**Background**

A car-body paint shop runs its own robots, and its own fitters repair them. It needs a six-axis painting robot arm that travels along the booth wall and wears a washable protective cover. The arm sprays the outside of the body and reaches in through door and window openings. The maker is a machine and fabrication shop that will build 150 a year. None of its mills takes a 3 m piece in one setting.

**Goals**

- Carry 10 kg, centred 80 mm in front of the tool face.
- Reach at least 1.8 m from shoulder to wrist.
- Travel at least 1.8 m along the wall, at 1.2 m/s or more.
- For 800 mm behind the wrist, be no more than 220 mm across.
- Keep the gun within 3 mm of its path.
- Spray two colours at 6 bar and flush with solvent, wasting little at a colour change. Nothing may hang where it could touch wet paint.
- Last for 30,000 km of travel along the wall.
- Let two fitters change a worn wrist within an hour with hand tools, and take the cover off without tools.

**Constraints**

- The booth, with any space open to its air, is explosion zone 1, group IIB, T4 (EN 60079). The wrist must meet IP54.
- The booth wall has a long opening, 550 mm high, with its lower edge 280 mm above the floor. Behind the wall there is room 900 mm deep and 3.5 m long.
- The supply is 400 V three-phase, 5 kW at most.
- The floor takes 1,500 kg in all.
- The works cost should stay under 80,000 euros, without the control cabinet.

# The design

**Reaching through the wall**

Two loads govern this machine: the arm's own weight stretched level, and solvent vapour around every motor and plug.

My first question is where the rail goes. On the booth floor it would lie in overspray along its whole length. Behind the wall it stays out of the spray, but the arm must then stand out through the opening, which adds to the moment on the guides. I accept that moment and put the rail behind the wall.

The beam is a box tube of 300 x 200 x 10 mm, 3,040 mm long. A machined cast bed would be stiffer, but the cost aim rules it out. Flat bars are welded to the tube, and only their seats are milled. The beam is two 1,520 mm modules welded together. The mill can't take 3 m in one setting, so the weldment is moved on by one module and clocked in on the finished seats. A 6 mm web over each of the four feet keeps the section square.

At full reach the moment on the guides is 4,650 N m. Over rails 210 mm apart and three blocks a rail that is 4,650 / 0.21 / 3 = 7.4 kN, and the weight brings it to 8.3 kN a block. Size 35 roller blocks rated at 74.9 kN, with a load factor of 1.5, last (74.9 / 12.5)^(10/3) x 100 km, about 39,000 km. A battery-driven pump greases them, as nobody will crawl behind the wall to do it.

The carriage is 680 mm long and each buffer 80 mm, which leaves 3,040 - 680 - 160 = 2,200 mm of travel. A 10:1 gearbox and a 90 mm pinion on a module 3 rack give 1.4 m/s at 2,971 rpm. The rated 2,900 N accelerates about 590 kg at 4.9 m/s². At full speed that mass holds 580 J, and a buffer takes 700 J; the motor's push must be added before release.

A fixed deflector panel shields the guides. Four necks pass above and below it, from the carriage to a 24 mm steel saddle that carries the arm's base. Saddle and panel form a labyrinth, with no bellows to clog.

**Holding the arm level**

Waist and shoulder share one drive module, which halves the number of large designs to make and stock. A 14.3 N m servo drives a 28:118 spur stage and a hollow cycloidal reducer, 147:1 in all. That is 2,100 N m before losses, and I rate it at 1,750. The reducer's own bearings carry the link. The elbow has the same layout in a smaller size, rated 490 N m against an estimated 450.

A balancer would ease the shoulder, but it adds cost and bulk under the cover. I estimate 1,510 N m about the shoulder with the arm stretched level, so I leave the balancer out and accept that the drive works at 86% of its rating there.

Base, turret, upper arm and elbow housing are sand castings in A356, each with one core. At 150 a year a permanent die for pieces this large is hard to pay back. The gear cases are milled from 6061, as they need bores and dowels more than shape. Steel posts and padded dogs stop each main axis beyond its software limits; a post bends in a runaway and is replaced.

**A wrist with a hole through it**

Hoses outside the forearm would touch wet paint, so they go through the middle. I could put the wrist motors at the wrist, but then their cables would have to share the forearm with the paint hoses, and the motors would need protection from vapour right beside the gun. They stay in the elbow housing and drive three nested steel tubes of 90, 70 and 50 mm inside a 122 mm aluminium forearm.

The wrist axes stand at 60° to each other and are linked by ring bevel gears, which leaves a 45 mm bore, 39 mm at its narrowest. The hoses run in a 22 mm conduit, and bent liners keep it off the gear teeth. The 10 kg load acts at up to 205 mm from the roll axis and 128 mm from the bend axis, so it asks 20 and 13 N m of drives rated 48 and 40. It is centred on the tool axis, whose 20 N m serve to accelerate it.

Gears are 42CrMo4 with hardened teeth. Eccentric rings set the spur meshes and are then bonded in place. Shims set the bevels, so fitters can restore their backlash after a repair.

**Solvent, air and cloth**

Flameproof motors throughout would be the simple answer to zone 1, but a flameproof 3.75 kW servo weighs 24 kg where a plain one weighs 12, and the plugs and the board that gathers the encoder lines would still need protection. So the arm's housings are joined and purged with air. Power waits for 300 l/min over 3 minutes, seven times their 130 litres. The rail's motor behind the wall and the paint pump's drive lie outside the purged rooms, so these two are flameproof.

Cables and hoses pass through the hollow joints. Where the booth's air reaches them, cables end in potted bulkheads, barrier glands or moulded leads, so no plug lies in it once the rail's hood is sealed. Inside the arm the paint hoses run in liquid-tight conduits that open only outside the purged rooms, and swivels spare the conduits the twist. The 65 mm cable tube in the waist's 67 mm hollow leaves about 3 mm beside harness and conduit, which is tight. The elbow's leaves only 2 mm; both must be tried over the full turn.

The colour changer sits in a folded sheet cabinet on the upper arm. Behind the wall it would leave another 2.1 m of hose to flush at each change. A relief valve after the pump opens at 8 bar.

The cover is four sleeves of antistatic stretch knit. Zips, not in the model yet, join the upper three, and hook and loop holds the cover to the robot, with a cloth tape round the forearm's root. The shoulder needs 420 mm of spare cloth, and four pleats 58 mm deep store 464. One pleat at the elbow stores 184 against 140.

**Build and repair**

The rail is built first, then carriage, saddle and base. The turret follows with both its drive modules, then upper arm, elbow and forearm. The wrist is built on the bench and plugs into the three tubes by splines. To change it, the fitters take off the gun and adapter, undo six screws in the front collar and slide the wrist off over the conduit. The gun's adapter and hoses, the lids, the gun and the cover come last.

**Check against the brief**

- Payload: the estimates leave 14% at the shoulder and 8% at the elbow. To be tested.
- Reach: met, 865 + 1,170 = 2,035 mm against 1,800.
- Travel and speed: met, 2,200 mm against 1,800 and 1.4 m/s against 1.2.
- Slimness: met, 202 mm over the grease plug on the root collar and 122 mm along the tube, against 220.
- Path: to be tested. I estimate 1.6 mm at the tool from the carriage's roll at full reach, and 0.5 mm each way from wrist backlash. Reducers and links add to this; their give must be worked out.
- Paint: pressure to be tested at 6 bar. No hose hangs outside the forearm, but the elastic tapes that draw the cover's pleats shut must still be drawn in, so that need stays open. The paint lost at a colour change is to be measured.
- Life: the guides reach 39,000 km by calculation at the full-reach load, against 30,000, but without preload, which must be added. Rack, pinion, gearbox and energy chain are to be tested.
- Wrist change: to be timed. Cover off without tools: open until its zips are drawn and tried. Washing: to be tested on the knit.
- Zone 1 and IP54: to be tested. Rack and guides are only shrouded.
- Opening and room: met. The rail's hood and sill line the opening from 295 to 823 mm above the floor, and the saddle runs between them; the rail takes 800 of the 900 mm of depth and about 3.1 of the 3.5 m of length. Seals to the opening's edges, 15 and 7 mm away, and in the 1 mm gap between hood and sill aren't in the model yet; without them booth air reaches the supply plugs.
- Supply: 400 V met; 5 kW not yet shown. It needs a limit in the controller, as the rail alone takes 2,900 x 1.4 = 4.1 kW at rated push and full speed, and the waist's 3.75 kW motor may speed up with it. While the rail speeds up, the controller allows it 3 kW at the rack, which is 3 / 0.8 = 3.75 kW from the supply at an estimated 80%, and allows the arm and the 24 V units 1.2 kW: 4.95 kW in all. That spares 1% on a guess, so the efficiency must be measured before release. The rail then has 3,000 / 1.4 = 2,140 N left at full speed, or 3.6 m/s², which costs some cycle time; the peak, with several axes speeding up together, is still to be measured. At all other times the controller holds the whole draw to the same 4.95 kW, as waist and shoulder alone could take 2 x 3.75 = 7.5 kW with the rail at rest.
- Mass: estimates run from 1,100 to 1,260 kg, to be weighed against the floor's 1,500.
- Cost: not costed; to be worked out against 80,000 euros before release. The shared drive module, the box-tube beam, the sand castings and the missing balancer serve it.

The reducers' hollows must be confirmed with their maker before the cable tubes are turned, as the tube clears the turning input by only 1 mm a side. The model has these hollows at 67 and 50 mm, not yet confirmed.

design.py (build123d, millimetres) builds the pieces and their assembly, and ends with product, the parts list, where each made piece names the folder of its shop programs. Its other words: bodies: what moves as one, the first standing still; joins: how the copies of a body hold; joints: a tree, each at 0 in the pose drawn; stops: copies that meet at the end of a range; loops: pins that close a linkage; couples: gears, screws, belts and cables; order: each copy with the way it comes from, and how far; show: about six seconds of the product at work; stands: false if it is held, hung or bolted down; mounted: what a wall, door or bench holds; slings: cloth or cord fast to two bodies; yearly: how many are made in a year; spec: the ratings, loads, sizes and flows of such a product; drives: what moves each axis; tools: tool points with their payload; harnesses: wires and cables with their ends, holds and runs, cut to length; tolerances: datums, sizes and fits that matter, by piece. Part 1 of 5:

FILE: design.py
"""Six-axis painting robot with a hollow three-roll wrist, on a travel rail in the booth wall, in its cloth cover."""

import math
from collections import defaultdict, namedtuple
from functools import cache
from types import SimpleNamespace as Sizes

from build123d import *


# ---------------------------------------------------------------- axes and pose
WALL_Y = 655  # waist axis to the face of the booth wall
WAIST_Z, SHOULDER_Z = 590, 1105  # waist output face and shoulder axis
UPPER_ARM = 865
FOREARM, ELBOW_DROP = 1150, 215  # elbow to wrist point, along and across the forearm: 1170 in all
OBLIQUE, WRIST_LINK = 60, 86  # angle between neighbouring wrist axes; distance between their crossings
KNEE, KNEE_ANGLE, NOZZLE = 192, 60, 112  # applicator: along the tool axis, then along the gun
POSE = Sizes(waist=-45, shoulder=34, elbow=-85, roll=6, bend=-70, tool=65)
LIMITS = Sizes(waist=(-240, 60), shoulder=(-25, 135), elbow=(-160, -10), wrist=(-360, 360))  # of each axis alone; zones in the controller keep the arm off wall, rail and base
# The tool wheel turns by the sum of the three wrist axes, which is the twist of the gun's hoses; its drive holds that sum to one turn each way, 150 degrees a metre of hose.

WORLD = Location()
TURRET = Rot(0, 0, POSE.waist)  # x forward, y along the shoulder axis
ARM = TURRET * Pos(0, 0, SHOULDER_Z) * Rot(0, -POSE.shoulder, 0)
ELBOW = ARM * Pos(UPPER_ARM, 0, 0) * Rot(0, -POSE.elbow, 0)
FORE = ELBOW * Pos(0, 0, ELBOW_DROP)  # x on the forearm's axis
TUBE = FORE * Location(Plane.YZ)  # the same with z on the axis, x sideways and y up
KINK, FLIP = Rot(0, OBLIQUE, 0), Rot(180, 0, 0)
ROLL = FORE * Pos(FOREARM, 0, 0) * Rot(0, 90, 0) * Rot(0, 0, POSE.roll)  # wrist frames: z on the axis, x inside the next kink
BEND = ROLL * KINK * Rot(0, 0, POSE.bend)
NOSE = BEND * Pos(0, 0, WRIST_LINK) * KINK
TOOL = NOSE * Rot(0, 0, POSE.tool)
AT_KNEE = Pos(0, 0, KNEE) * Rot(0, KNEE_ANGLE, 0)
GUN = TOOL * AT_KNEE

# ---------------------------------------------------------------- standards and common features
PITCH = {3: 0.5, 4: 0.7, 5: 0.8, 6: 1, 8: 1.25, 10: 1.5, 12: 1.75, 16: 2, 20: 2.5}
CLEAR = {3: 3.4, 4: 4.5, 5: 5.5, 6: 6.6, 8: 9, 10: 11, 12: 13.5, 16: 17.5}
HEAD = {3: 5.5, 4: 7, 5: 8.5, 6: 10, 8: 13, 10: 16, 12: 18, 16: 24}
SINK = {3: 6, 4: 7.5, 5: 10, 6: 11, 8: 15, 10: 18, 12: 20, 16: 28}
HEX_KEY = {3: 2.5, 4: 3, 5: 4, 6: 5, 8: 6, 10: 8, 12: 10, 16: 14}
LEAD_IN = 0.5
DOWEL, FRAME_DOWEL = (8, 20), (10, 20)
SLIP, WIDE_SLIP = 0.1, 0.2  # the wider for a dowel beside a register, or far from its fellow
DOWEL_SLIP = DOWEL[0] + SLIP
UP, DOWN = (Align.CENTER, Align.CENTER, Align.MIN), (Align.CENTER, Align.CENTER, Align.MAX)

# kind: drill, ream, sink (flat floor), cone (countersink), tap (blind) or thread (through); each place's z points out of the metal
Holes = namedtuple("Holes", "kind d depth places")


def hexagon(flats, high):
    with BuildPart() as bar:
        with BuildSketch():
            RegularPolygon(flats / 2, 6, major_radius=False)
        extrude(amount=high)
    return bar.part


def facing(way, level=0):
    """The frame of a face that looks along "+X", "-Y" ...; its x is the piece's x, or y on the X faces."""
    k = "XYZ".index(way[1])
    normal = Vector(*(i == k for i in range(3)))
    return Location(Plane(normal * level, x_dir=(0, 1, 0) if k == 0 else (1, 0, 0), z_dir=normal * int(way[0] + "1")))


def spots(way, level, points):
    """Places on such a face, each given by the piece's other two coordinates."""
    k = "XYZ".index(way[1])
    return [Pos(*p[:k], level, *p[k:]) * facing(way) for p in points]


def circle_of(d, count, start=0):
    return [(d / 2 * math.cos(a), d / 2 * math.sin(a)) for a in (math.radians(start + 360 * k / count) for k in range(count))]


def grid(xs, ys):
    return [(x, y) for x in xs for y in ys]


def spaced(length, pitch):
    return [(k + 0.5) * pitch - length / 2 for k in range(length // pitch)]


def both(v, middle=0):
    return (middle - v, middle + v)


def radial(d, z, angles):
    return [Rot(0, 0, a) * Pos(d / 2, 0, z) * Rot(0, 90, 0) for a in angles]


def raised(places, by):
    return [p * Pos(0, 0, by) for p in places]


def within(frame, places):
    return [frame * p for p in places]


def sunk(size, deep, through, places):
    """Counterbored holes for cap screws."""
    return [Holes("drill", CLEAR[size], through, places), Holes("sink", SINK[size], deep, places)]


def countersunk(size, through, places):
    return [Holes("drill", CLEAR[size], through, places), Holes("cone", 2.24 * size, 0, places)]


def pinned(pin, places, play=0):
    """Reamed holes for one half of a dowel."""
    return Holes("ream", pin[0] + play, pin[1] / 2 + 1, places)


def rod(d, z0, z1):
    return Solid.make_cylinder(d / 2, z1 - z0, Plane.XY.offset(z0))


def block(xs, ys, zs):
    return Solid.make_box(xs[1] - xs[0], ys[1] - ys[0], zs[1] - zs[0], Plane((xs[0], ys[0], zs[0])))


def drill(table):
    """Cuts a table of holes from the part being built."""
    for kind, d, depth, places in table:
        cutters = [Solid.make_cone(0, d / 2, d / 2, Plane.XY.offset(-d / 2))] if kind == "cone" else [rod(d, -depth, 0)]
        if kind == "tap":
            cutters.append(rod(d - PITCH[d], -depth - 2 * PITCH[d], -depth))
        for cutter in cutters:
            add([p * cutter for p in places], mode=Mode.SUBTRACT)


def steps(*sizes):
    """A stepped turned face as (diameter, z) corners, from z, diameter, z, diameter ... z."""
    return [(d, z) for k, d in enumerate(sizes[1::2]) for z in (sizes[2 * k], sizes[2 * k + 2])]


def lathe(outside, inside=(), edge=LEAD_IN):
    """The outside and the bore of a turned piece, with a lead-in on every square outer corner."""
    def eased(line, way):
        out = []
        for k, (d, z) in enumerate(line):
            before = line[k - 1] if k else (d - way * 9, z)
            after = line[k + 1] if k + 1 < len(line) else (d - way * 9, z)
            if before[1] == z and after[0] == d and way * (d - before[0]) > 3 * edge:
                out += [(d - way * 2 * edge, z), (d, z + edge)]
            elif after[1] == z and before[0] == d and way * (d - after[0]) > 3 * edge:
                out += [(d, z - edge), (d - way * 2 * edge, z)]
            else:
                out.append((d, z))
        return out
    return Sizes(outside=eased(list(outside), 1), inside=eased(list(inside), -1))


def turned(profile, holes=()):
    bore = profile.inside or [(0, profile.outside[0][1]), (0, profile.outside[-1][1])]
    with BuildPart() as piece:
        with BuildSketch(Plane.XZ):
            Polygon(*[(d / 2, z) for d, z in profile.outside + bore[::-1]], align=None)
        revolve(axis=Axis.Z)
        drill(holes)
    return piece.part


def outline(corners):
    """A face from corners (x, y) or (x, y, radius), anticlockwise; a single corner is a circle."""
    with BuildSketch() as sketch:
        if len(corners) == 1:
            with Locations(corners[0][:2]):
                Circle(corners[0][2])
        else:
            Polygon(*[c[:2] for c in corners], align=None)
            for x, y, *r in corners:
                if r:
                    fillet(sketch.vertices().sort_by_distance((x, y, 0))[0], r[0])
    return sketch.sketch.face()


def oblong(xs, ys, r):
    return [(xs[0], ys[0], r), (xs[1], ys[0], r), (xs[1], ys[1], r), (xs[0], ys[1], r)]


def inset(corners, by, least=6):
    """The same outline, moved inward."""
    if len(corners) == 1:
        return [(*corners[0][:2], corners[0][2] - by)]
    out = []
    for a, b, c in zip(corners[-1:] + corners[:-1], corners, corners[1:] + corners[:1]):
        n, m = (Vector(p[1] - q[1], q[0] - p[0]).normalized() for p, q in ((a, b), (b, c)))
        shift = (n + m) * (by / (1 + n.dot(m)))
        out.append((b[0] + shift.X, b[1] + shift.Y, max(b[2] - by * math.copysign(1, n.cross(m).Z), least)))
    return out


def along_rim(corners, count):
    """Points at even steps round an outline."""
    rim = outline(corners).outer_wire()
    return [(round(p.X), round(p.Y)) for p in (rim.position_at((k + 0.5) / count) for k in range(count))]


def side(y):
    """The plane of a link's side view: x along the link, y up."""
    return Plane.XZ.offset(-y)


def prism(corners, plane, height):
    return Solid.extrude(plane * outline(corners), plane.z_dir * height)


def plate(corners, thick, holes=(), windows=()):
    with BuildPart() as piece:
        extrude(outline(corners), thick)
        for window in windows:
            extrude(outline(window), thick, mode=Mode.SUBTRACT)
        drill(holes)
    return piece.part


def folded(s):
    """Sheet folded square along x: s.path is its middle line in y and z, s.span its ends in x."""
    with BuildPart() as piece:
        with BuildSketch(Plane.YZ.offset(s.span[0])):
            with BuildLine():
                FilletPolyline(*s.path, radius=s.radius + s.t / 2)
            trace(line_width=s.t)
        extrude(amount=s.span[1] - s.span[0], dir=(1, 0, 0))
        drill(s.holes)
    return piece.part


# ---------------------------------------------------------------- screws, pins, bearings and seals
def socket_head(profile, across_flats, top, deep):
    with BuildPart() as screw:
        add(turned(Sizes(outside=profile, inside=[])))
        with BuildSketch(Plane.XY.offset(top)):
            RegularPolygon(across_flats / 2, 6, major_radius=False)
        extrude(amount=-deep, mode=Mode.SUBTRACT)
    return screw.part


@cache
def cap_screw(d, length):
    return socket_head(steps(-length, d, 0, HEAD[d], d), HEX_KEY[d], d, 0.55 * d)


@cache
def button_screw(d, length):
    return socket_head([*steps(-length, d, 0, 1.75 * d, 0.1 * d), (1.45 * d, 0.35 * d), (0.85 * d, 0.55 * d)], HEX_KEY[d] - 1, 0.55 * d, 0.35 * d)


@cache
def sunk_screw(d, length):
    return socket_head([(d, -length), (d, -0.62 * d), (2.24 * d, 0)], (d + 1) / 2, 0, 0.45 * d)


@cache
def set_screw(d, length):
    return socket_head([(d - 1.2, -length), (d, 0.6 - length), (d, 0)], d / 2, 0, 0.4 * length)


@cache
def dowel(d, length):
    return turned(lathe(steps(0, d, length), edge=0.4))


CLINCH_STUD, SPRING_PIN = (6, 16), Sizes(d=4, length=6, wall=0.8, slot=0.2)  # the stud is drawn without its head, which lies flush in the sheet


def make_clinch_stud():
    return turned(Sizes(outside=[*steps(0, CLINCH_STUD[0], CLINCH_STUD[1] - 0.6), (CLINCH_STUD[0] - 1.2, CLINCH_STUD[1])], inside=[]))


def make_lock_nut():
    with BuildPart() as nut:
        add([hexagon(10, 5.2), rod(9, 5.2, 7)])
        Hole(3)
    return nut.part


def make_spring_pin():
    """As it sits in its hole; it is 4.5 across when free."""
    with BuildPart() as pin:
        add(turned(lathe(steps(0, SPRING_PIN.d, SPRING_PIN.length), edge=0.4)))
        Hole(SPRING_PIN.d / 2 - SPRING_PIN.wall)
        add(block((0, SPRING_PIN.d), both(SPRING_PIN.slot / 2), (0, SPRING_PIN.length)), mode=Mode.SUBTRACT)
    return pin.part


@cache
def o_ring(bore, cord):
    with BuildPart() as seal:
        Torus((bore + cord) / 2, cord / 2)
    return seal.part


def o_ring_seat(bore, cord, z):
    """A step at the mouth of a bore, in which a flange squeezes the ring by a fifth."""
    return Holes("bore", bore + 2.6 * cord, 0.8 * cord, [Pos(0, 0, z)])


def ring(bore, d, z0, z1):
    return turned(lathe(steps(z0, d, z1), steps(z0, bore, z1)))


SLIM = 8  # section of the slim crossed roller bearings


def roller_race(bore, gap, tip):
    middle = bore + SLIM
    return [(middle + gap, 0), (middle + gap, 2 + gap / 2), (middle + tip, SLIM / 2), (middle + gap, SLIM - 2 - gap / 2), (middle + gap, SLIM)]


@cache
def bearing_inner(bore):
    """The inner ring with its set of rollers."""
    return turned(lathe(roller_race(bore, -1, 3.96), steps(0, bore, SLIM), 0.4))


@cache
def bearing_outer(bore):
    return turned(lathe(steps(0, bore + 2 * SLIM, SLIM), roller_race(bore, 1, 4), 0.4))


@cache
def lip_seal(bore, d, wide):
    """As it sits in its bore; its rubber rim is 0.3 larger when free."""
    rim = (d - bore) / 3
    return turned(Sizes(outside=steps(0, d, wide), inside=[(d - rim, 0), (d - rim, wide / 2), (bore, wide / 2), (bore, 0.75 * wide), (bore + rim, wide)]))


# ---------------------------------------------------------------- spur gears
PRESSURE, BACKLASH, DEDENDUM = math.radians(20), 0.1, 1.25


def half_tooth(module, teeth, r, backlash):
    """Half the angle that an involute tooth fills at radius r."""
    pitch = module * teeth / 2
    slope = math.acos(min(pitch * math.cos(PRESSURE) / r, 1))
    return (math.pi * module / 2 - backlash) / (2 * pitch) + math.tan(PRESSURE) - PRESSURE - math.tan(slope) + slope


def tooth_gaps(g, addendum=1):
    """The gaps of a spur gear; the first tooth lies on +x."""
    root, tip = g.module * (g.teeth / 2 - DEDENDUM), g.module * (g.teeth / 2 + addendum + 0.1)
    start = max(root, g.module * g.teeth / 2 * math.cos(PRESSURE))

    def flank(r, way):
        angle = way * (math.pi / g.teeth - half_tooth(g.module, g.teeth, r, g.backlash))
        return r * math.cos(angle), r * math.sin(angle)
    with BuildSketch(Plane.XY.offset(g.band[0])) as gap:
        with BuildLine():
            for way in (1, -1):
                ThreePointArc(*(flank(r, way) for r in (start, (start + tip) / 2, tip)))
                if start > root:
                    Line(flank(root, way), flank(start, way))
            for r in (root, tip):
                Line(flank(r, 1), flank(r, -1))
        make_face()
    one = Solid.extrude(gap.sketch.face(), (0, 0, g.band[1] - g.band[0]))
    return [Rot(0, 0, 360 * (k + 0.5) / g.teeth) * one for k in range(g.teeth)]


def key_top(shaft):
    return shaft.d / 2 + 0.4 * shaft.key


def pinion_sizes(module, teeth, wide, hub, hub_length, shaft, screw=None, backlash=BACKLASH):
    """A keyed pinion: teeth from z = 0 up, and below them the hub, which may have a set screw."""
    return Sizes(module=module, teeth=teeth, backlash=backlash, band=(0, wide), shaft=shaft, keyway=key_top(shaft) + 0.3, screw=screw, screw_z=-hub_length / 2,
                 profile=lathe(steps(-hub_length, hub, 0, module * (teeth + 2), wide), steps(-hub_length, shaft.d, wide)),
                 holes=[Holes("thread", screw[0], (hub - shaft.d) / 2 + 1, radial(hub, -hub_length / 2, [120]))] if screw else [])


def spur_gear(g):
    with BuildPart() as gear:
        add(turned(g.profile, g.holes))
        add(tooth_gaps(g), mode=Mode.SUBTRACT)
        if hasattr(g, "keyway"):  # DIN 6885
            add(block((0, g.keyway), both(g.shaft.key / 2), (2 * g.screw_z, g.band[1])), mode=Mode.SUBTRACT)
    return gear.part


# ---------------------------------------------------------------- bought servos and gearheads: z = 0 is the mounting face, the shaft points up
Shaft = namedtuple("Shaft", "d length key")
MAIN_MOTOR = Sizes(name="Main motor", square=130, flange=12, pilot=(110, 5), circle=145, screw=(8, 25), length=210, tail=(92, 45), shaft=Shaft(22, 50, 6), rotor=(66, 95), sockets=18)
ELBOW_MOTOR = Sizes(name="Elbow motor", square=100, flange=10, pilot=(95, 3), circle=115, screw=(8, 20), length=190, tail=(74, 40), shaft=Shaft(19, 42, 6), rotor=(44, 75), sockets=15)
WRIST_MOTOR = Sizes(name="Wrist motor", square=60, flange=7, pilot=(50, 3), circle=70, screw=(5, 16), length=118, tail=(44, 26), shaft=Shaft(14, 30, 5), rotor=(30, 42), sockets=9)
# The rail's motor runs in the booth's air, so it is flameproof: brake, encoder and terminals lie in its case, and its cables enter by two barrier glands.
RAIL_MOTOR = Sizes(name="Rail motor", square=155, flange=14, pilot=(130, 4), circle=165, screw=(10, 30), length=290, tail=(140, 70), shaft=Shaft(32, 58, 10), rotor=(66, 95), sockets=20)
MOTOR_GLAND = Sizes(flats=24, nut=12, d=20, length=26)
RAIL_GEARHEAD = Sizes(name="Rail gearhead", d=155, length=140, flange=20, pilot=(120, 8), circle=140, screw=10, deep=20, shaft=Shaft(40, 107, 12), collar=(50, 25), motor=RAIL_MOTOR, ratio=10)
WRIST_GEARHEAD = Sizes(name="Wrist gearhead", d=60, length=58, flange=12, pilot=(40, 3), circle=52, screw=5, deep=10, shaft=Shaft(16, 35, 5), collar=(20, 3), motor=WRIST_MOTOR, ratio=25, centre_hole=[])
RAIL_GEARHEAD.centre_hole = [Holes("thread", 16, 36, [Pos(0, 0, RAIL_GEARHEAD.shaft.length)])]  # DIN 332


def shaft_key(shaft, z=0):
    return block((0, key_top(shaft)), both(shaft.key / 2), (z + 8, z + shaft.length))


def motor_sockets(m):
    """Mouths of the Mega-Fit or Mini-Fit power socket and the Micro-Fit encoder socket, or of the two glands."""
    return spots("+Y", m.tail[0] / 2 + 4 + MOTOR_GLAND.length * (m is RAIL_MOTOR), [(x, m.tail[1] / 2 - m.length) for x in both(m.sockets)])


def motor_case(m):
    corner = (m.square / 2 * math.sqrt(2) - m.circle / 2 + HEAD[m.screw[0]] / 2 + 1) * math.sqrt(2)
    with BuildPart() as case:
        with BuildSketch():
            RectangleRounded(m.square, m.square, m.square / 12)
        extrude(amount=-m.flange)
        with BuildSketch() as stator:
            Rectangle(m.square, m.square)
            chamfer(stator.vertices(), corner)
        extrude(amount=m.tail[1] - m.length)
        add([rod(m.pilot[0] - 0.04, 0, m.pilot[1]), rod(m.tail[0], -m.length, 0)])
        add(block(both(2 * m.sockets), (0, m.tail[0] / 2 + 4), (2 - m.length, m.tail[1] - m.length)))
        add([rod(m.shaft.d + 0.06, -m.rotor[1] - 40, m.pilot[1]), rod(m.rotor[0] + 1, -m.rotor[1] - 20.1, -19.9)], mode=Mode.SUBTRACT)
        if m is RAIL_MOTOR:
            with Locations(*raised(motor_sockets(m), -MOTOR_GLAND.length)):
                add(hexagon(MOTOR_GLAND.flats, MOTOR_GLAND.nut))
                Cylinder(MOTOR_GLAND.d / 2, MOTOR_GLAND.length, align=UP)
        else:
            add([mouth * block(both(w), both(h), (-9, 0)) for mouth, (w, h) in zip(motor_sockets(m), ((9.4, 6.7) if m is MAIN_MOTOR else (7.1, 5), (5.2, 3.7)))], mode=Mode.SUBTRACT)
        drill([Holes("drill", CLEAR[m.screw[0]], m.flange, spots("+Z", 0, circle_of(m.circle, 4, 45)))])
    return case.part


def motor_rotor(m):
    with BuildPart() as rotor:
        add(turned(lathe(steps(-m.rotor[1] - 38, m.shaft.d, -m.rotor[1] - 20, m.rotor[0], -20, m.shaft.d, m.shaft.length))))
        add(shaft_key(m.shaft))
    return rotor.part


def gearhead_threads(g):
    return [Holes("thread", g.screw, g.deep, spots("+Z", 0, circle_of(g.circle, 4, 45))), Holes("thread", g.motor.screw[0], g.flange, spots("-Z", -g.length, circle_of(g.motor.circle, 4, 45)))]


def gearhead_case(g):
    with BuildPart() as case:
        with BuildSketch(Plane.XY.offset(-g.length)):
            RectangleRounded(g.motor.square, g.motor.square, g.motor.square / 12)
        extrude(amount=g.flange)
        add([rod(g.d - 0.5, -g.length, 0), rod(g.pilot[0] - 0.04, 0, g.pilot[1])])
        add(turned(Sizes(outside=steps(-g.length, g.motor.pilot[0], g.motor.pilot[1] + 1 - g.length, 0.7 * g.d - 8, g.motor.pilot[1] + 2.9 - g.length, 0.7 * g.d, -6, g.collar[0] + 0.06, g.pilot[1]), inside=[])), mode=Mode.SUBTRACT)
        drill(gearhead_threads(g))
    return case.part


def gearhead_input(g):
    shaft = g.motor.shaft
    with BuildPart() as hub:
        add(ring(shaft.d, 0.7 * g.d - 0.06, g.motor.pilot[1] + 3 - g.length, shaft.length - g.length))
        add(shaft_key(shaft._replace(length=shaft.length + 8), -g.length - 8), mode=Mode.SUBTRACT)
    return hub.part


def gearhead_output(g):
    with BuildPart() as carrier:
        add(turned(lathe(steps(g.motor.shaft.length + 0.5 - g.length, 0.7 * g.d - 0.06, -6.1, *g.collar, g.shaft.d, g.shaft.length))))
        add(shaft_key(g.shaft._replace(length=g.shaft.length - g.collar[1]), g.collar[1]))
        drill(g.centre_hole)
    return carrier.part


# ---------------------------------------------------------------- travel rail
# The hood and the interlocked doors of the booth keep hands from rack, pinion and carriage.
MODULE, RAIL_X = 1520, -280  # the beam is two modules
RAIL_LENGTH = 2 * MODULE
RECESS_Z, RECESS_BACK, PANEL_T, END_T = (297, 805), 1450, 2, 15
DEFLECTOR_Y, DEFLECTOR_Z, DEFLECTOR_T, SILL_TOP = 690, (369, 649), 3, 322
SADDLE_T, CARRIAGE_T, NECK, LAND_DEEP = 24, 25, (120, 126, 30), 3
CARRIAGE_Y = WALL_Y + SADDLE_T + NECK[1]
CARRIAGE_BACK = CARRIAGE_Y + CARRIAGE_T
# At full reach 4650 N m and the weight put 8.3 kN on each of the six roller blocks: 39 000 km with a load factor of 1.5.
GUIDE = Sizes(wide=34, high=29, waist=25, pitch=80, length=RAIL_LENGTH - 20, z=(355, 565), block=(152, 100, 48), block_xs=(-255, 0, 255), holes=grid(both(31), both(41)), port=(66, 33, 30))  # size 35 profile rail
GUIDE_Y = CARRIAGE_BACK - LAND_DEEP + GUIDE.block[2]
GUIDE_XS = spaced(RAIL_LENGTH, GUIDE.pitch)
SEAT_BAR = Sizes(t=15, stock=5, shoulder=8, beyond=3)  # flat bars welded along the beam; milling leaves a seat and a datum shoulder on each
BEAM = Sizes(y=both(100, GUIDE_Y + SEAT_BAR.t + 100), z=(RECESS_Z[0], RECESS_Z[0] + 300), wall=10, r=20)
WEB = Sizes(t=6, x=360, gap=0.5, r=25)  # a cross web over each foot keeps the beam's section square; it stands between the screw holes, and its corners vent the tube
WEB_OUTLINE = inset(oblong(BEAM.y, BEAM.z, BEAM.r), BEAM.wall + WEB.gap, WEB.r)
RACK = Sizes(module=3, teeth=250, wide=25, high=29, foot=18, y=BEAM.y[0] + 55, z=BEAM.z[1] + SEAT_BAR.t, pitch=152)
RACK_LENGTH = RACK.teeth * math.pi * RACK.module
RAIL_PINION = pinion_sizes(RACK.module, 30, RACK.wide, 64, 59, RAIL_GEARHEAD.shaft)
END_WASHER = (18, 56, 5)  # DIN 440; it draws the pinion against the shaft's collar
PINION_Z = RACK.z + RACK.high - RACK.module + RACK.module * RAIL_PINION.teeth / 2
RAIL = Pos(RAIL_X, 0, 0)
MODULES = [RAIL * Pos(x, 0) for x in both(MODULE / 2)]
END_X = RAIL_LENGTH / 2 + END_T / 2
FEET, FOOT_SCREWS = grid(spaced(RAIL_LENGTH, MODULE // 2), [sum(BEAM.y) / 2]), grid(both(72), both(60))
ANCHORS = [(x + u, y + v) for x, y in FEET for u, v in FOOT_SCREWS]
FOOT_SOLE = Sizes(edge=oblong(both(60), both(240), 12), t=20, holes=[[(0, y, 11)] for y in (*both(200), 0)])  # two floor anchors M20, and a drain
JACK_SCREW = (16, 40)  # two to a foot level the beam before it is grouted and anchored
JACK_HOLES = [Holes("thread", JACK_SCREW[0], FOOT_SOLE.t, spots("+Z", FOOT_SOLE.t, grid([0], both(155))))]
FOOT_CAP = Sizes(edge=oblong(both(92), both(110), 12), t=16, holes=[Holes("drill", CLEAR[12], 16, spots("-Z", 0, FOOT_SCREWS))])
FOOT_TOP = RECESS_Z[0] - PANEL_T - FOOT_CAP.t
FOOT_TUBE = Sizes(size=(100, 200), wall=6, r=12, span=(FOOT_SOLE.t, FOOT_TOP))
EARTH_STUD = spots("-Y", BEAM.y[0], [(MODULE / 2 - 25, sum(BEAM.z) / 2 + 20)])
GUIDE_SCREWS, RACK_SCREWS = grid(spaced(MODULE, GUIDE.pitch), [0]), grid(spaced(MODULE, RACK.pitch), [-RACK.wide / 2])
GUIDE_SEATS, RACK_SEAT = spots("-Y", GUIDE_Y, grid([0], GUIDE.z)), Pos(0, RACK.y, RACK.z)
GUIDE_BAR = Sizes(seat=GUIDE.wide, holes=[Holes("thread", 8, SEAT_BAR.t, spots("+Z", 0, GUIDE_SCREWS))])
RACK_BAR = Sizes(seat=2 * RACK.wide, holes=[Holes("thread", 8, SEAT_BAR.t, spots("+Z", 0, RACK_SCREWS)), pinned(DOWEL, spots("+Z", 0, [(0, -RACK.wide / 2)]))])
BEAM_HOLES = [Holes("thread", 6, BEAM.wall, EARTH_STUD),
              *(Holes("thread", 8, BEAM.wall, within(seat, spots("+Z", -SEAT_BAR.t, screws))) for seat, screws in zip((RACK_SEAT, *GUIDE_SEATS), (RACK_SCREWS, GUIDE_SCREWS, GUIDE_SCREWS))),
              Holes("drill", 8, BEAM.wall, spots("+Y", BEAM.y[1], [(0, BEAM.z[0] + 30)])),  # vents the welded tube
              Holes("thread", 12, BEAM.wall, spots("-Z", BEAM.z[0], [(x - MODULE / 2, y) for x, y in ANCHORS if x > 0]))]
RACK_DOWELS = grid(both(MODULE / 2), [-RACK.wide / 2])
RACK_HOLES = [*sunk(8, 9, RACK.foot, spots("+Z", RACK.foot, grid(spaced(RAIL_LENGTH, RACK.pitch)[2:-2], [-RACK.wide / 2]))), Holes("ream", DOWEL[0], RACK.foot, spots("+Z", RACK.foot, RACK_DOWELS))]

POST = Sizes(square=20, length=270, front=90, flank=60)
POST_HOLES = [Holes("thread", 6, POST.square, spots("-Y", -POST.square / 2, grid([0], both(POST.front)))), Holes("thread", 6, POST.square, spots("+X", POST.square / 2, grid([0], both(POST.flank)))),
              Holes("tap", 6, 16, spots("+Z", POST.length / 2, [(0, 0)]) + spots("-Z", -POST.length / 2, [(0, 0)]))]
POST_AT = (RAIL_LENGTH / 2 - POST.square / 2, DEFLECTOR_Y + DEFLECTOR_T / 2 + POST.square / 2, sum(DEFLECTOR_Z) / 2)
POST_SCREWS = grid([POST_AT[1]], both(POST.flank, POST_AT[2]))
SPLICE = Sizes(edge=oblong(both(20), both(POST.front + 12), 4), t=5, screws=grid(both(POST.square / 2), both(POST.front)))  # joins the sheets of two modules; on the deflector it keeps out of the energy chain's lane
SPLICE_HOLES = [Holes("thread", 6, SPLICE.t, spots("+Z", SPLICE.t, SPLICE.screws))]
HOOD_SPLICE_YS, HOOD_SPLICE_Z = (810, 1310), 580
EDGE_YS, EDGE_ZS = [v for y in HOOD_SPLICE_YS for v in both(POST.front, y)], both(POST.front, HOOD_SPLICE_Z)
HOOD_X, LIP_Y = (END_X + POST.square / 2) / 2, WALL_Y + PANEL_T / 2
PURLIN = Sizes(leg=60, t=6, y=740, screw_y=774, studs=both(380))  # an angle from end plate to end plate, from which the hood's front hangs
PURLIN_HOLES = [Holes("drill", 8, PURLIN.t, spots("+Z", PURLIN.t, grid(xs, [PURLIN.screw_y - PURLIN.y]))) for xs in (both(END_X), [x + u for x in both(HOOD_X) for u in PURLIN.studs])]
RAIL_HOOD = Sizes(t=PANEL_T, radius=2, span=both(MODULE + END_T - HOOD_X), path=[(LIP_Y, RECESS_Z[1] + 18), (LIP_Y, RECESS_Z[1] + 1), (RECESS_BACK + 1, RECESS_Z[1] + 1), (RECESS_BACK + 1, RECESS_Z[0] + 8)],
                  holes=[Holes("drill", 7, PANEL_T, spots("+Z", RECESS_Z[1] + PANEL_T, grid(both(END_X - HOOD_X), EDGE_YS)) + spots("+Y", RECESS_BACK + PANEL_T, grid(both(END_X - HOOD_X), EDGE_ZS))),
                         Holes("drill", 7, PANEL_T, spots("+Z", RECESS_Z[1] + PANEL_T, grid(both(END_X - HOOD_X), [PURLIN.screw_y]))),
                         Holes("drill", CLINCH_STUD[0], PANEL_T, spots("+Z", RECESS_Z[1] + PANEL_T, grid(PURLIN.studs, [PURLIN.screw_y])))])
RAIL_SILL = Sizes(t=PANEL_T, radius=2, span=both(MODULE / 2 - 0.5), path=[(LIP_Y, SILL_TOP), (LIP_Y, RECESS_Z[0] - 1), (RECESS_BACK + 4, RECESS_Z[0] - 1), (RECESS_BACK + 4, RECESS_Z[0] + 40)],
                  holes=[Holes("drill", 16, PANEL_T, raised(BEAM_HOLES[-1].places, PANEL_T))])
TRAY_HOLES, TRAY_Y, TRAY_Z, TRUNK_D = range(430, -571, -200), 737, DEFLECTOR_Z[0] + DEFLECTOR_T / 2, 43
TRAY_TIES = [x + MODULE / 2 for x in TRAY_HOLES]
# The energy chain rolls in the tray between a fixed end on the left deflector and a moving end on the carriage
CHAIN = Sizes(outside=(70, 64), inside=(50, 45), radius=100, pitch=67, window=36, links=24, fixed=680, moving=-200, clamp=24, tongue=(64, 6), studs=grid([46], both(18)))
CHAIN_SEAT = Pos(CHAIN.fixed, TRAY_Y, TRAY_Z + CHAIN.outside[1] / 2)
CHAIN_TOP = CHAIN_SEAT.position.Z + 2 * CHAIN.radius
CHAIN_ENDS = [MODULES[0] * CHAIN_SEAT, Pos(CHAIN.moving, TRAY_Y, CHAIN_TOP) * FLIP]
CHAIN_BEND = (CHAIN_ENDS[0].position.X + CHAIN.moving + math.pi * CHAIN.radius - CHAIN.links * CHAIN.pitch) / 2
CHAIN_STUDS = spots("+Z", -CHAIN.outside[1] / 2, CHAIN.studs)
DEFLECTOR = Sizes(t=DEFLECTOR_T, radius=3, span=both(MODULE / 2 - 1), path=[(DEFLECTOR_Y + 22, DEFLECTOR_Z[1]), (DEFLECTOR_Y, DEFLECTOR_Z[1]), (DEFLECTOR_Y, DEFLECTOR_Z[0]), (CARRIAGE_Y - 16, DEFLECTOR_Z[0])],
                  holes=[Holes("drill", 7, DEFLECTOR_T, spots("-Y", DEFLECTOR_Y - DEFLECTOR_T / 2, grid(both(POST_AT[0] - MODULE / 2), both(POST.front, POST_AT[2])))),
                         Holes("drill", 9, DEFLECTOR_T, spots("+Z", TRAY_Z, grid(TRAY_HOLES, both(11, TRAY_Y)))),
                         Holes("drill", CLINCH_STUD[0], DEFLECTOR_T, within(CHAIN_SEAT, CHAIN_STUDS))])  # its lower flange is the cable tray

COUPLING_AT, COUPLING = (752, 540), Sizes(body=(64, 290), flange=(84, 340), t=10, high=28, screws=grid(both(28), both(158)))
END_OUTLINE = oblong((WALL_Y + 4, RECESS_BACK), RECESS_Z, 5)
END_HOLES = [Holes("tap", 6, 16, spots("+Y", RECESS_Z[1], grid([*EDGE_YS, PURLIN.screw_y], [END_T / 2])) + spots("+X", RECESS_BACK, grid(EDGE_ZS, [END_T / 2]))),
             Holes("drill", CLEAR[6], END_T, spots("+Z", END_T, POST_SCREWS))]
SUPPLY_HOLES = END_HOLES + [Holes("thread", 6, END_T, within(Pos(*COUPLING_AT), spots("+Z", END_T, COUPLING.screws)))]
SUPPLY_WINDOW = oblong(both(COUPLING.body[0] / 2 + 1, COUPLING_AT[0]), both(COUPLING.body[1] / 2 + 1, COUPLING_AT[1]), 6)

FOOT_BOLTS = grid(both(335), [440 + 96 * k for k in range(4)])
FOOT_DOWELS = grid(both(335), [584])
# The six necks are welded to the carriage plate and faced with it; saddle, base and gearhead bridge are dowelled
SADDLE_NECKS, DRIVE_NECKS, NECK_BOLT = grid(both(150), [343]) + grid(both(230), [760]), grid(both(105), [705]), 40
SADDLE_BOLTS, SADDLE_DOWELS = [(u, z) for x, z in SADDLE_NECKS for u in both(NECK_BOLT, x)], SADDLE_NECKS[2:]
# The arm's weight pulls on the base's top wall, so a row of bolts runs along it: the four of the upper necks go through base and saddle, and three more into the saddle
LOW_BOLTS, NECK_BOLTS, SEAM_BOLTS = SADDLE_BOLTS[:4], SADDLE_BOLTS[4:], grid((*both(95), 0), [SADDLE_NECKS[-1][1]])
DRIVE_BOLTS = [(x, v) for x, z in DRIVE_NECKS for v in both(NECK_BOLT, z)]
TOW_SEAT, TOW_SCREWS, TOW_T = Pos(CHAIN.moving, CHAIN_TOP + CHAIN.outside[1] / 2, CARRIAGE_T), grid((14, 50), [32]), 3  # on the carriage plate
TOW_BRACKET = Sizes(t=TOW_T, radius=3, span=(0, CHAIN.tongue[0]), path=[(TOW_T / 2, CARRIAGE_Y - TRAY_Y + CHAIN.outside[0] / 2 + 2), (TOW_T / 2, TOW_T / 2), (46, TOW_T / 2)],
                    holes=[Holes("drill", CLEAR[6], TOW_T, spots("+Z", TOW_T, TOW_SCREWS)), Holes("drill", CLINCH_STUD[0], TOW_T, spots("-Y", 0, [(x, CARRIAGE_Y - TRAY_Y + y) for x, y in CHAIN.studs]))])
CARRIAGE_HALF, BUFFER, BUFFER_Z, BUFFER_STUD = 340, 80, 480, (12, 20)  # a buffer takes the 580 J of the carriage at full speed
TRAVEL = both(RAIL_LENGTH / 2 - BUFFER - CARRIAGE_HALF, RAIL_X)  # a setting rod between the carriage plate and the supply plate gives the axis its datum
BUFFER_SEATS = [spots(way, x, [(BUFFER_Z, CARRIAGE_T / 2)])[0] for way, x in zip(("-X", "+X"), both(CARRIAGE_HALF))]
# A battery-driven piston pump on the carriage's back feeds a progressive distributor on the front, and this the six blocks and the rack's brush in turn
# The pump gives 50 bar, where the distributor takes 20 and the lines 10; cartridge and battery are changed together through the slot above the deflector.
GREASE_STUB = (10, CARRIAGE_T + 12)  # brings a port through the plate
LUBRICATOR = Sizes(at=(-305, 675), body=(60, 30, 105), cartridge=(52, 95), screws=grid(both(21), [0]))
BRUSH = Sizes(at=(-240, LUBRICATOR.at[1]), body=(60, 30, 16), stem=16, wide=40, screws=LUBRICATOR.screws)
DISTRIBUTOR = Sizes(at=(0, sum(GUIDE.z) / 2), body=(40, 76, 20), screws=grid([0], both(18)))
GREASE_SCREWS = [(u.at[0] + x, u.at[1] + z) for u in (LUBRICATOR, BRUSH, DISTRIBUTOR) for x, z in u.screws]
CARRIAGE_OUTLINE = oblong(both(CARRIAGE_HALF), (302, 785), 15)
CARRIAGE_WINDOWS = [oblong((135, 300), (645, 730), 30), oblong(both(75), (645, 755), 30), *(oblong(both(115, x), both(38, DISTRIBUTOR.at[1]), 30) for x in both(180))]
BLOCK_LANDS = [both(GUIDE.block[1] / 2 + 4, GUIDE.z[0]), both(GUIDE.block[1] / 2 + 1, GUIDE.z[1] - 1)]  # the plate hangs on the upper blocks by the shoulder of their land
PLATE_CLAMP = Holes("tap", 10, 17, spots("+Z", CARRIAGE_T, [(100, 688)]))
FIXTURE_HOLES = Holes("drill", CLEAR[6], CARRIAGE_T, spots("+Z", CARRIAGE_T, grid(both(320), (DISTRIBUTOR.at[1], 730))))
CARRIAGE_HOLES = [Holes("drill", CLEAR[10], CARRIAGE_T, spots("+Z", CARRIAGE_T, [(x + u, z + v) for x, z in grid(GUIDE.block_xs, GUIDE.z) for u, v in GUIDE.holes])),
                  Holes("drill", CLEAR[6], CARRIAGE_T, spots("+Z", CARRIAGE_T, GREASE_SCREWS)), Holes("thread", 6, CARRIAGE_T, within(TOW_SEAT, spots("+Z", 0, TOW_SCREWS))),
                  Holes("tap", BUFFER_STUD[0], BUFFER_STUD[1] + 3, BUFFER_SEATS), PLATE_CLAMP, FIXTURE_HOLES, Holes("drill", 20, CARRIAGE_T, spots("+Z", CARRIAGE_T, [LUBRICATOR.at, BRUSH.at]))]
# Two bulkheads, each on its own gasket, shut the saddle and part the rail's lines from the arm's. Their z = 0 is the saddle's back
# The rail's cables are potted into the first, whose sockets lie in the pressurised base. The second joins the hoses inside the conduit's end, which drains to the recess.
BULKHEAD = Sizes(at=(113, 694), flange=(202, 72), spigot=(166, 58), deep=84, screws=grid(both(93), both(20)),
                 sockets=dict(power=(22, 0), signal=(-50, 0), guard=(-72, 14), purge=(-72, -14)), entries=dict(cables=(-16, -62), purge=(20, -62)))
HOSE_BULKHEAD = Sizes(at=(-28, 700), flange=(68, 72), nose=(40, 44), deep=42, screws=grid(both(24), both(24)))
HOSES = dict(colour_a=("PTFE", 6), colour_b=("PTFE", 6), solvent=("PTFE", 6), dump=("PTFE", 6), pilot=("PU", 4), air=("PU", 8))
HOSE_BULKHEAD.entries = dict(zip(HOSES, grid((-8, 10, 28), (-34, -18))))
SADDLE_OUTLINE = oblong(both(355), (325, 780), 10)
SADDLE_WINDOWS = [oblong(*(both(size / 2 + 1, at) for size, at in zip(BULKHEAD.spigot, BULKHEAD.at)), 5), [(*HOSE_BULKHEAD.at, HOSE_BULKHEAD.nose[0] / 2 + 1)]]
SADDLE_HOLES = [Holes("drill", CLEAR[12], SADDLE_T, spots("+Z", SADDLE_T, SADDLE_BOLTS)), Holes("thread", 16, SADDLE_T, spots("+Z", SADDLE_T, FOOT_BOLTS)),
                Holes("drill", CLEAR[6], SADDLE_T, [p for u in (BULKHEAD, HOSE_BULKHEAD) for p in within(Pos(u.at), spots("+Z", SADDLE_T, u.screws))]),
                Holes("thread", 12, SADDLE_T, spots("+Z", SADDLE_T, SEAM_BOLTS)), pinned(FRAME_DOWEL, spots("+Z", SADDLE_T, FOOT_DOWELS)), pinned(FRAME_DOWEL, spots("-Z", 0, SADDLE_DOWELS), WIDE_SLIP)]
BRIDGE_T = 20
BRIDGE_Y = RACK.y + RACK.wide + RAIL_GEARHEAD.collar[1] - BRIDGE_T
DRIVE_NECK = BRIDGE_Y - CARRIAGE_BACK
BRIDGE_OUTLINE = oblong(both(125), both(75, PINION_Z + 7), 10)
BRIDGE_CLAMP = Holes("tap", 10, 17, spots("+X", BRIDGE_OUTLINE[1][0], [(720, BRIDGE_T / 2)]))
BRIDGE_HOLES = [*sunk(10, 11, BRIDGE_T, within(Pos(0, PINION_Z), spots("+Z", BRIDGE_T, circle_of(RAIL_GEARHEAD.circle, 4, 45)))),
                Holes("ream", FRAME_DOWEL[0], BRIDGE_T, spots("+Z", BRIDGE_T, DRIVE_NECKS)),  # pinned once the mesh with the rack is set
                Holes("bore", RAIL_GEARHEAD.collar[0] + 10, BRIDGE_T, spots("+Z", BRIDGE_T, [(0, PINION_Z)])),
                Holes("bore", RAIL_GEARHEAD.pilot[0], RAIL_GEARHEAD.pilot[1] + 0.5, spots("-Z", 0, [(0, PINION_Z)])), Holes("drill", CLEAR[12], BRIDGE_T, spots("+Z", BRIDGE_T, DRIVE_BOLTS)), BRIDGE_CLAMP]


def make_rail_beam():
    section = oblong(BEAM.y, BEAM.z, BEAM.r)
    with BuildPart() as beam:
        extrude(Plane.YZ * outline(section), MODULE / 2, both=True)
        extrude(Plane.YZ * outline(inset(section, BEAM.wall)), MODULE / 2, both=True, mode=Mode.SUBTRACT)
        drill(BEAM_HOLES)
    return beam.part


def make_beam_web():
    return plate(WEB_OUTLINE, WEB.t)


def bar_edges(bar):
    return -bar.seat / 2 - SEAT_BAR.shoulder, bar.seat / 2 + SEAT_BAR.beyond


def seat_bar(bar):
    with BuildPart() as piece:
        add(block(both(MODULE / 2), bar_edges(bar), (-SEAT_BAR.t, SEAT_BAR.stock)))
        add(block(both(MODULE / 2), (-bar.seat / 2, bar.seat), (0, SEAT_BAR.stock)), mode=Mode.SUBTRACT)
        drill(bar.holes)
    return piece.part


def make_guide_bar():
    return seat_bar(GUIDE_BAR)


def make_rack_bar():
    return seat_bar(RACK_BAR)


def make_rack():
    m, lean = RACK.module, math.tan(PRESSURE)
    end, root, half = RACK_LENGTH / 2, RACK.high - 2.25 * m, math.pi * m / 4 - BACKLASH / 2
    tooth = [(-half - 1.25 * m * lean, root), (m * lean - half, RACK.high), (half - m * lean, RACK.high), (half + 1.25 * m * lean, root)]
    teeth = [((k + 0.5) * math.pi * m - end + x, 0, z) for k in range(RACK.teeth) for x, z in tooth]
    with BuildPart() as rack:
        add(block(both(end), (-RACK.wide, 0), (0, RACK.foot)))
        drill(RACK_HOLES)
        extrude(Face(Wire.make_polygon([(-end, 0, 0), (-end, 0, root), *teeth, (end, 0, root), (end, 0, 0)])), RACK.wide, dir=(0, 1, 0))
    return rack.part


@cache
def make_panel_post():
    with BuildPart() as post:
        Box(POST.square, POST.square, POST.length)
        drill(POST_HOLES)
    return post.part


def make_foot_tube():
    section = oblong(*(both(size / 2) for size in FOOT_TUBE.size), FOOT_TUBE.r)
    with BuildPart() as tube:
        with BuildSketch(Plane.XY.offset(FOOT_TUBE.span[0])):
            add(outline(section))
            add(outline(inset(section, FOOT_TUBE.wall)), mode=Mode.SUBTRACT)
        extrude(amount=FOOT_TUBE.span[1] - FOOT_TUBE.span[0])
    return tube.part


def make_hood_purlin():
    with BuildPart() as purlin:
        with BuildSketch(Plane.YZ):
            Rectangle(PURLIN.leg, PURLIN.t, align=Align.MIN)
            Rectangle(PURLIN.t, PURLIN.leg, align=Align.MIN)
        extrude(amount=MODULE + END_T, both=True)
        drill(PURLIN_HOLES)
    return purlin.part


def make_carriage_plate():
    with BuildPart() as carriage:
        add(plate(CARRIAGE_OUTLINE, CARRIAGE_T, CARRIAGE_HOLES, CARRIAGE_WINDOWS))
        add([block(both(CARRIAGE_HALF), land, (0, LAND_DEEP)) for land in BLOCK_LANDS], mode=Mode.SUBTRACT)
    return carriage.part


def make_energy_chain():
    low, high = (end.position + (CHAIN.clamp, 0, 0) for end in CHAIN_ENDS)
    with BuildPart() as chain:
        with BuildLine() as path:
            Line(low, (CHAIN_BEND, TRAY_Y, low.Z))
            TangentArc((CHAIN_BEND, TRAY_Y, low.Z), (CHAIN_BEND, TRAY_Y, high.Z), tangent=(-1, 0, 0))
            Line((CHAIN_BEND, TRAY_Y, high.Z), high)
        first, *links = (Plane(path.wire() @ t, x_dir=(0, 1, 0), z_dir=path.wire() % t) for t in (0, *((k + 0.5) / CHAIN.links for k in range(CHAIN.links))))
        with BuildSketch(first):
            Rectangle(*CHAIN.outside)
            with Locations((0, -CHAIN.inside[1] / 2)):
                Rectangle(CHAIN.inside[0], CHAIN.outside[1], align=(Align.CENTER, Align.MIN), mode=Mode.SUBTRACT)
        sweep()
        with Locations(*links):
            Box(CHAIN.inside[0], 2 * CHAIN.outside[1], CHAIN.window, mode=Mode.SUBTRACT)
    return chain.part


def make_chain_end():
    """An end bracket between the cheeks of the last link, with a clamp for the bundle."""
    wide, high = both(CHAIN.inside[0] / 2), (-CHAIN.outside[1] / 2, CHAIN.inside[1] / 2)
    with BuildPart() as end:
        add([block((0, CHAIN.clamp), wide, high), block((0, CHAIN.tongue[0]), wide, (high[0], high[0] + CHAIN.tongue[1]))])
        drill([Holes("drill", TRUNK_D, CHAIN.clamp, [facing("-X")]), Holes("drill", CLEAR[6], CHAIN.tongue[1], raised(CHAIN_STUDS, CHAIN.tongue[1]))])
    return end.part


def make_foot_sole():
    return plate(FOOT_SOLE.edge, FOOT_SOLE.t, JACK_HOLES, FOOT_SOLE.holes)


def make_foot_cap():
    return plate(FOOT_CAP.edge, FOOT_CAP.t, FOOT_CAP.holes)


def make_rail_hood():
    return folded(RAIL_HOOD)


def make_rail_sill():
    return folded(RAIL_SILL)


def make_deflector():
    return folded(DEFLECTOR)


def make_splice_bar():
    return plate(SPLICE.edge, SPLICE.t, SPLICE_HOLES)


def make_end_plate():
    return plate(END_OUTLINE, END_T, END_HOLES)


def make_supply_plate():
    return plate(END_OUTLINE, END_T, SUPPLY_HOLES, [SUPPLY_WINDOW])


def make_saddle():
    return plate(SADDLE_OUTLINE, SADDLE_T, SADDLE_HOLES, SADDLE_WINDOWS)


def make_gearhead_bridge():
    return plate(BRIDGE_OUTLINE, BRIDGE_T, BRIDGE_HOLES)


def neck_holes(length):
    return [Holes("tap", 12, 28, spots("+Z", length, grid(both(NECK_BOLT), [0]))), pinned(FRAME_DOWEL, [Pos(0, 0, length)])]


def neck(length):
    with BuildPart() as piece:
        Box(NECK[0], NECK[2], length, align=UP)
        drill(neck_holes(length))
    return piece.part


def make_saddle_neck():
    return neck(NECK[1])


def make_drive_neck():
    return neck(DRIVE_NECK)


def make_rail_pinion():
    return spur_gear(RAIL_PINION)


def make_end_washer():
    return ring(*END_WASHER[:2], 0, END_WASHER[2])


def back_threads(u):
    """Of a bought unit that is screwed to a plate's back from its front."""
    return [Holes("thread", 6, 14, spots("+Z", 0, u.screws))]

def make_lubricator():
    u = LUBRICATOR
    with BuildPart() as unit:
        Box(*u.body, align=DOWN)
        add(rod(GREASE_STUB[0], 0, GREASE_STUB[1]))
        add(spots("+Y", u.body[1] / 2, [(0, -u.cartridge[0] + 12)])[0] * turned(lathe(steps(0, 20, 10, *u.cartridge), edge=3)))
        drill(back_threads(u))
    return unit.part


def make_rack_brush():
    u, far = BRUSH, CARRIAGE_BACK - RACK.y - RACK.wide
    with BuildPart() as unit:
        Box(*u.body, align=DOWN)
        add([rod(GREASE_STUB[0], 0, GREASE_STUB[1]), rod(u.stem, far, 0)])
        add(block(both(u.wide / 2), (RACK.z + RACK.high - u.at[1], u.body[1] / 2), (far, far + RACK.wide)))
        drill(back_threads(u))
    return unit.part


def make_grease_distributor():
    with BuildPart() as unit:
        Box(*DISTRIBUTOR.body, align=DOWN)
        drill(back_threads(DISTRIBUTOR))
    return unit.part


def guide_section(length, play):
    w, n, h = GUIDE.wide / 2 + play, GUIDE.waist / 2 + play, GUIDE.high
    half = [(w, -play), (w, 0.45 * h), (n, 0.58 * h), (n, 0.68 * h), (w, 0.8 * h), (w, 0.95 * h + play), (w - 0.05 * h, h + play)]
    return prism(half + [(-y, z) for y, z in half[::-1]], Plane.YZ.offset(-length / 2), length)


GUIDE_HOLES = sunk(8, 12, GUIDE.high, spots("+Z", GUIDE.high, grid(GUIDE_XS, [0])))
BLOCK_HOLES = [Holes("thread", 10, 18, spots("+Z", GUIDE.block[2], GUIDE.holes))]


@cache
def make_profile_rail():
    with BuildPart() as rail:
        add(guide_section(GUIDE.length, 0))
        drill(GUIDE_HOLES)
    return rail.part


@cache
def make_rail_block():
    length, wide, high = GUIDE.block
    with BuildPart() as runner:
        add([block(both(53), both(34), (7.5, high)), block(both(53), both(wide / 2), (30, high)), block(both(length / 2), both(GUIDE.port[1]), (7.5, high - 2))])
        add(guide_section(length + 2, 0.05), mode=Mode.SUBTRACT)
        drill(BLOCK_HOLES)
    return runner.part


POWER_SOCKET, SIGNAL_SOCKET = (112, 36), (10, 42)  # heavy-duty insert of size 24 B, whose hood is 120 x 43; D-sub of 25 ways
POWER_INSERT = Sizes(ways=64, series="EEE", volts=500, amps=16, mm2=4)  # as Han 64 EEE: E crimp contacts from 0.14 mm2, 6 kV between all ways, and an earth contact that leads
INSERT_NAME = "{volts} V {amps} A {series} {ways}".format(**vars(POWER_INSERT))


def make_cable_bulkhead():
    u = BULKHEAD
    with BuildPart() as bulkhead:
        Box(*u.flange, u.deep, align=DOWN)
        with BuildSketch():
            RectangleRounded(*u.spigot, 5)
        extrude(amount=SADDLE_T)
        with BuildSketch(Plane.XY.offset(SADDLE_T)):  # the groove round each socket's insert
            for less, mode in ((0, Mode.ADD), (4, Mode.SUBTRACT)):
                for name, size in (("power", POWER_SOCKET), ("signal", SIGNAL_SOCKET)):
                    with Locations(u.sockets[name]):
                        Rectangle(size[0] - less, size[1] - less, mode=mode)
                with Locations(u.sockets["guard"]):
                    Circle((12 - less) / 2, mode=mode)
        extrude(amount=-10, mode=Mode.SUBTRACT)
        drill([*back_threads(u), Holes("sink", 8, 12, spots("+Z", SADDLE_T, [u.sockets["purge"]]))])
    return bulkhead.part


def make_hose_bulkhead():
    u = HOSE_BULKHEAD
    with BuildPart() as bulkhead:
        Box(*u.flange, u.deep, align=DOWN)
        add(turned(lathe(steps(-1, *u.nose))))
        drill([*back_threads(u), Holes("sink", 4, 12, spots("-X", -u.flange[0] / 2, u.entries.values())), Holes("drill", 6, u.flange[1] / 2, spots("-Y", -u.flange[1] / 2, [(0, -6)]))])
    return bulkhead.part


def make_tow_bracket():
    return folded(TOW_BRACKET)


WIDE_CONDUIT, SLIM_CONDUIT = Sizes(bore=22, d=29.6, swivel=42), Sizes(bore=16, d=22, swivel=34)  # liquid-tight corrugated PTFE
# A conduit bends but does not twist. So it is cut at one end of each span that crosses a joint, and its ends are swaged into the two sleeves of a swivel, which turn on seals in their case.
SWIVEL = Sizes(length=70, sleeve=26, wall=3)
Clamp = namedtuple("Clamp", "bores reach")  # rubber-lined, on a stud M10; the harness runs along its x, and the conduit beside it
CLAMPS = dict(plate=Clamp((12,), 20), bridge=Clamp((17,), 32), base=Clamp((29, WIDE_CONDUIT.d), 80), turret=Clamp((29, WIDE_CONDUIT.swivel), 72), arm=Clamp((24, WIDE_CONDUIT.d), 56),
              arm_end=Clamp((21, SLIM_CONDUIT.swivel), 50), elbow=Clamp((21, SLIM_CONDUIT.d), 80))
CLAMP_STUD, CLAMP_WALL, CLAMP_W = (10, 14), 5, 20


def clamp_ways(c):
    """The middle of each bore across the clamp."""
    return [0] if len(c.bores) == 1 else [hand * (bore / 2 + 2) for hand, bore in zip(both(1), c.bores)]


@cache
def cable_clamp(c):
    with BuildPart() as clamp:
        add(turned(lathe(steps(-CLAMP_STUD[1], CLAMP_STUD[0], 0, 15, c.reach))))
        with BuildSketch(Plane.YZ):
            for y, bore in zip(clamp_ways(c), c.bores):
                with Locations((y, c.reach)):
                    Circle(bore / 2 + CLAMP_WALL)
                    Rectangle(bore + 26, 6)
        extrude(amount=CLAMP_W / 2, both=True)
        drill([Holes("drill", bore, CLAMP_W, spots("+X", CLAMP_W / 2, [(y, c.reach)])) for y, bore in zip(clamp_ways(c), c.bores)])
    return clamp.part


def swivel_case(c):
    (low, high), seat = both(SWIVEL.length / 2), c.swivel - 2 * SWIVEL.wall
    return turned(lathe(steps(low, c.swivel, high), steps(low, seat, low + SWIVEL.sleeve, c.d, high - SWIVEL.sleeve, seat, high)))


def swivel_sleeve(c):
    return ring(c.d + 0.4, c.swivel - 2 * SWIVEL.wall - 0.06, SWIVEL.length / 2 - SWIVEL.sleeve, SWIVEL.length / 2)


def make_rail_buffer():
    return turned(lathe([*steps(-BUFFER_STUD[1], BUFFER_STUD[0], 0, BUFFER, 10), (BUFFER - 6, BUFFER)]))


COUPLING_SOCKETS = dict(power=(0, 78), signal=(0, -6), guard=(14, -44))
COUPLING_PORTS = dict(zip((*HOSES, "purge"), [(x, y) for y in (-125, -98, -71, -44) for x in both(14)]))


def make_supply_coupling():
    """Bulkhead with seven hose ports. Its three sockets lie outside the booth; on the booth's side the cables are potted into it."""
    with BuildPart() as coupling:
        add(plate(oblong(both(COUPLING.flange[0] / 2), both(COUPLING.flange[1] / 2), 8), COUPLING.t, [Holes("drill", CLEAR[6], COUPLING.t, spots("+Z", COUPLING.t, COUPLING.screws))]))
        add(prism(oblong(both(COUPLING.body[0] / 2), both(COUPLING.body[1] / 2), 6), Plane.XY.offset(-END_T), END_T + COUPLING.high))
        with Locations((*COUPLING_SOCKETS["power"], COUPLING.high)):
            Box(*POWER_SOCKET[::-1], 12, align=DOWN, mode=Mode.SUBTRACT)
        drill([*(Holes("sink", d, 12, spots("+Z", COUPLING.high, [COUPLING_SOCKETS[name]])) for name, d in (("signal", 23), ("guard", 12))),
               Holes("drill", 6, END_T + COUPLING.high, spots("+Z", COUPLING.high, COUPLING_PORTS.values()))])
    return coupling.part


# ---------------------------------------------------------------- drive modules of waist, shoulder and elbow
# Each gear case is filled with grease through two plugged ports; its flat joints with motor and housing take flange sealant.
# A servo's pinion turns the centre wheel of a hollow cycloidal reducer. z = 0 is where reducer and gear case meet; the driven link lies above, the motor below on +x.
BoltCircle = namedtuple("BoltCircle", "d count size length")
MAIN_DRIVE = Sizes(name="Main", d=350, pilot=(280, 20), flange=42, nose=70, face=82, carrier=240, ratio=34.86, depth=78, chamber=56, module=1.5, teeth=(28, 118), band=(-52, -30), hub=38,
                   bolts=BoltCircle(316, 10, 12, 140), output=BoltCircle(180, 9, 16, 40), wheel_screws=BoltCircle(110, 6, 6, 20), sleeve=(126, 92), hollow=67, spigot=80, seal=(100, 10),
                   dowels=(90, 198), ports=(90, 270), master=-54, motor=MAIN_MOTOR,
                   dog=Sizes(angles=(-162, 54), flat=170, deep=30, screw=(12, 50), screws=26, dowel=(16, 30)), post=Sizes(t=25, neck=30, foot=(180, 40), screw=(12, 55), screws=74))
ELBOW_DRIVE = Sizes(name="Elbow", d=222, pilot=(176, 16), flange=34, nose=50, face=60, carrier=156, ratio=32.54, depth=66, chamber=48, module=1.5, teeth=(24, 92), band=(-44, -26), hub=32,
                    bolts=BoltCircle(200, 8, 10, 120), output=BoltCircle(120, 9, 10, 35), wheel_screws=BoltCircle(86, 6, 5, 20), sleeve=(100, 70), hollow=50, spigot=60, seal=(80, 10),
                    dowels=(112.5, 202.5), ports=(157.5, 292.5), master=22.5, motor=ELBOW_MOTOR,
                    dog=Sizes(angles=(-112.5, 112.5), flat=106, deep=28, screw=(8, 40), screws=21, dowel=FRAME_DOWEL), post=Sizes(t=20, neck=22, foot=(120, 30), screw=(10, 45), screws=48))
REGISTER, HUB_WALL, SPOT_FACE = 5, 24, 2  # the driven link's recess for the carrier, its wall there, and the seats of the screws
# Hard stops, some degrees beyond the controller's limits: padded dogs on the gear case meet a mild steel post on the driven link; both are screwed and dowelled.
# The main post stays elastic to 26 kN, where the drive's peak gives 20. A runaway at full speed (600 J) bends it 15 mm at 40 kN, half of what its screws and the dog's bear, and it is renewed.
# A 6 mm pin through the post into the gear case gives the axis its datum.
STOP = Sizes(z=-17, wide=30, gap=4, root=10, pad=(25, 30, 20), master=6)
# The cable tube stands by its spigot and flange in the gear case, and runs clear through the hollow of the 200C or 50C reducer to the lip seal. The spigot is bell-mouthed for the lines
CABLE_TUBE = Sizes(gap=1, wall=1.5, mouth_wall=2.5, flare=(0.5, 2))
TUBE_FLANGE = Sizes(rim=24, screws=13, t=2.5)  # diameters beyond the spigot's


def polar(d, angles):
    return [circle_of(d, 1, a)[0] for a in angles]
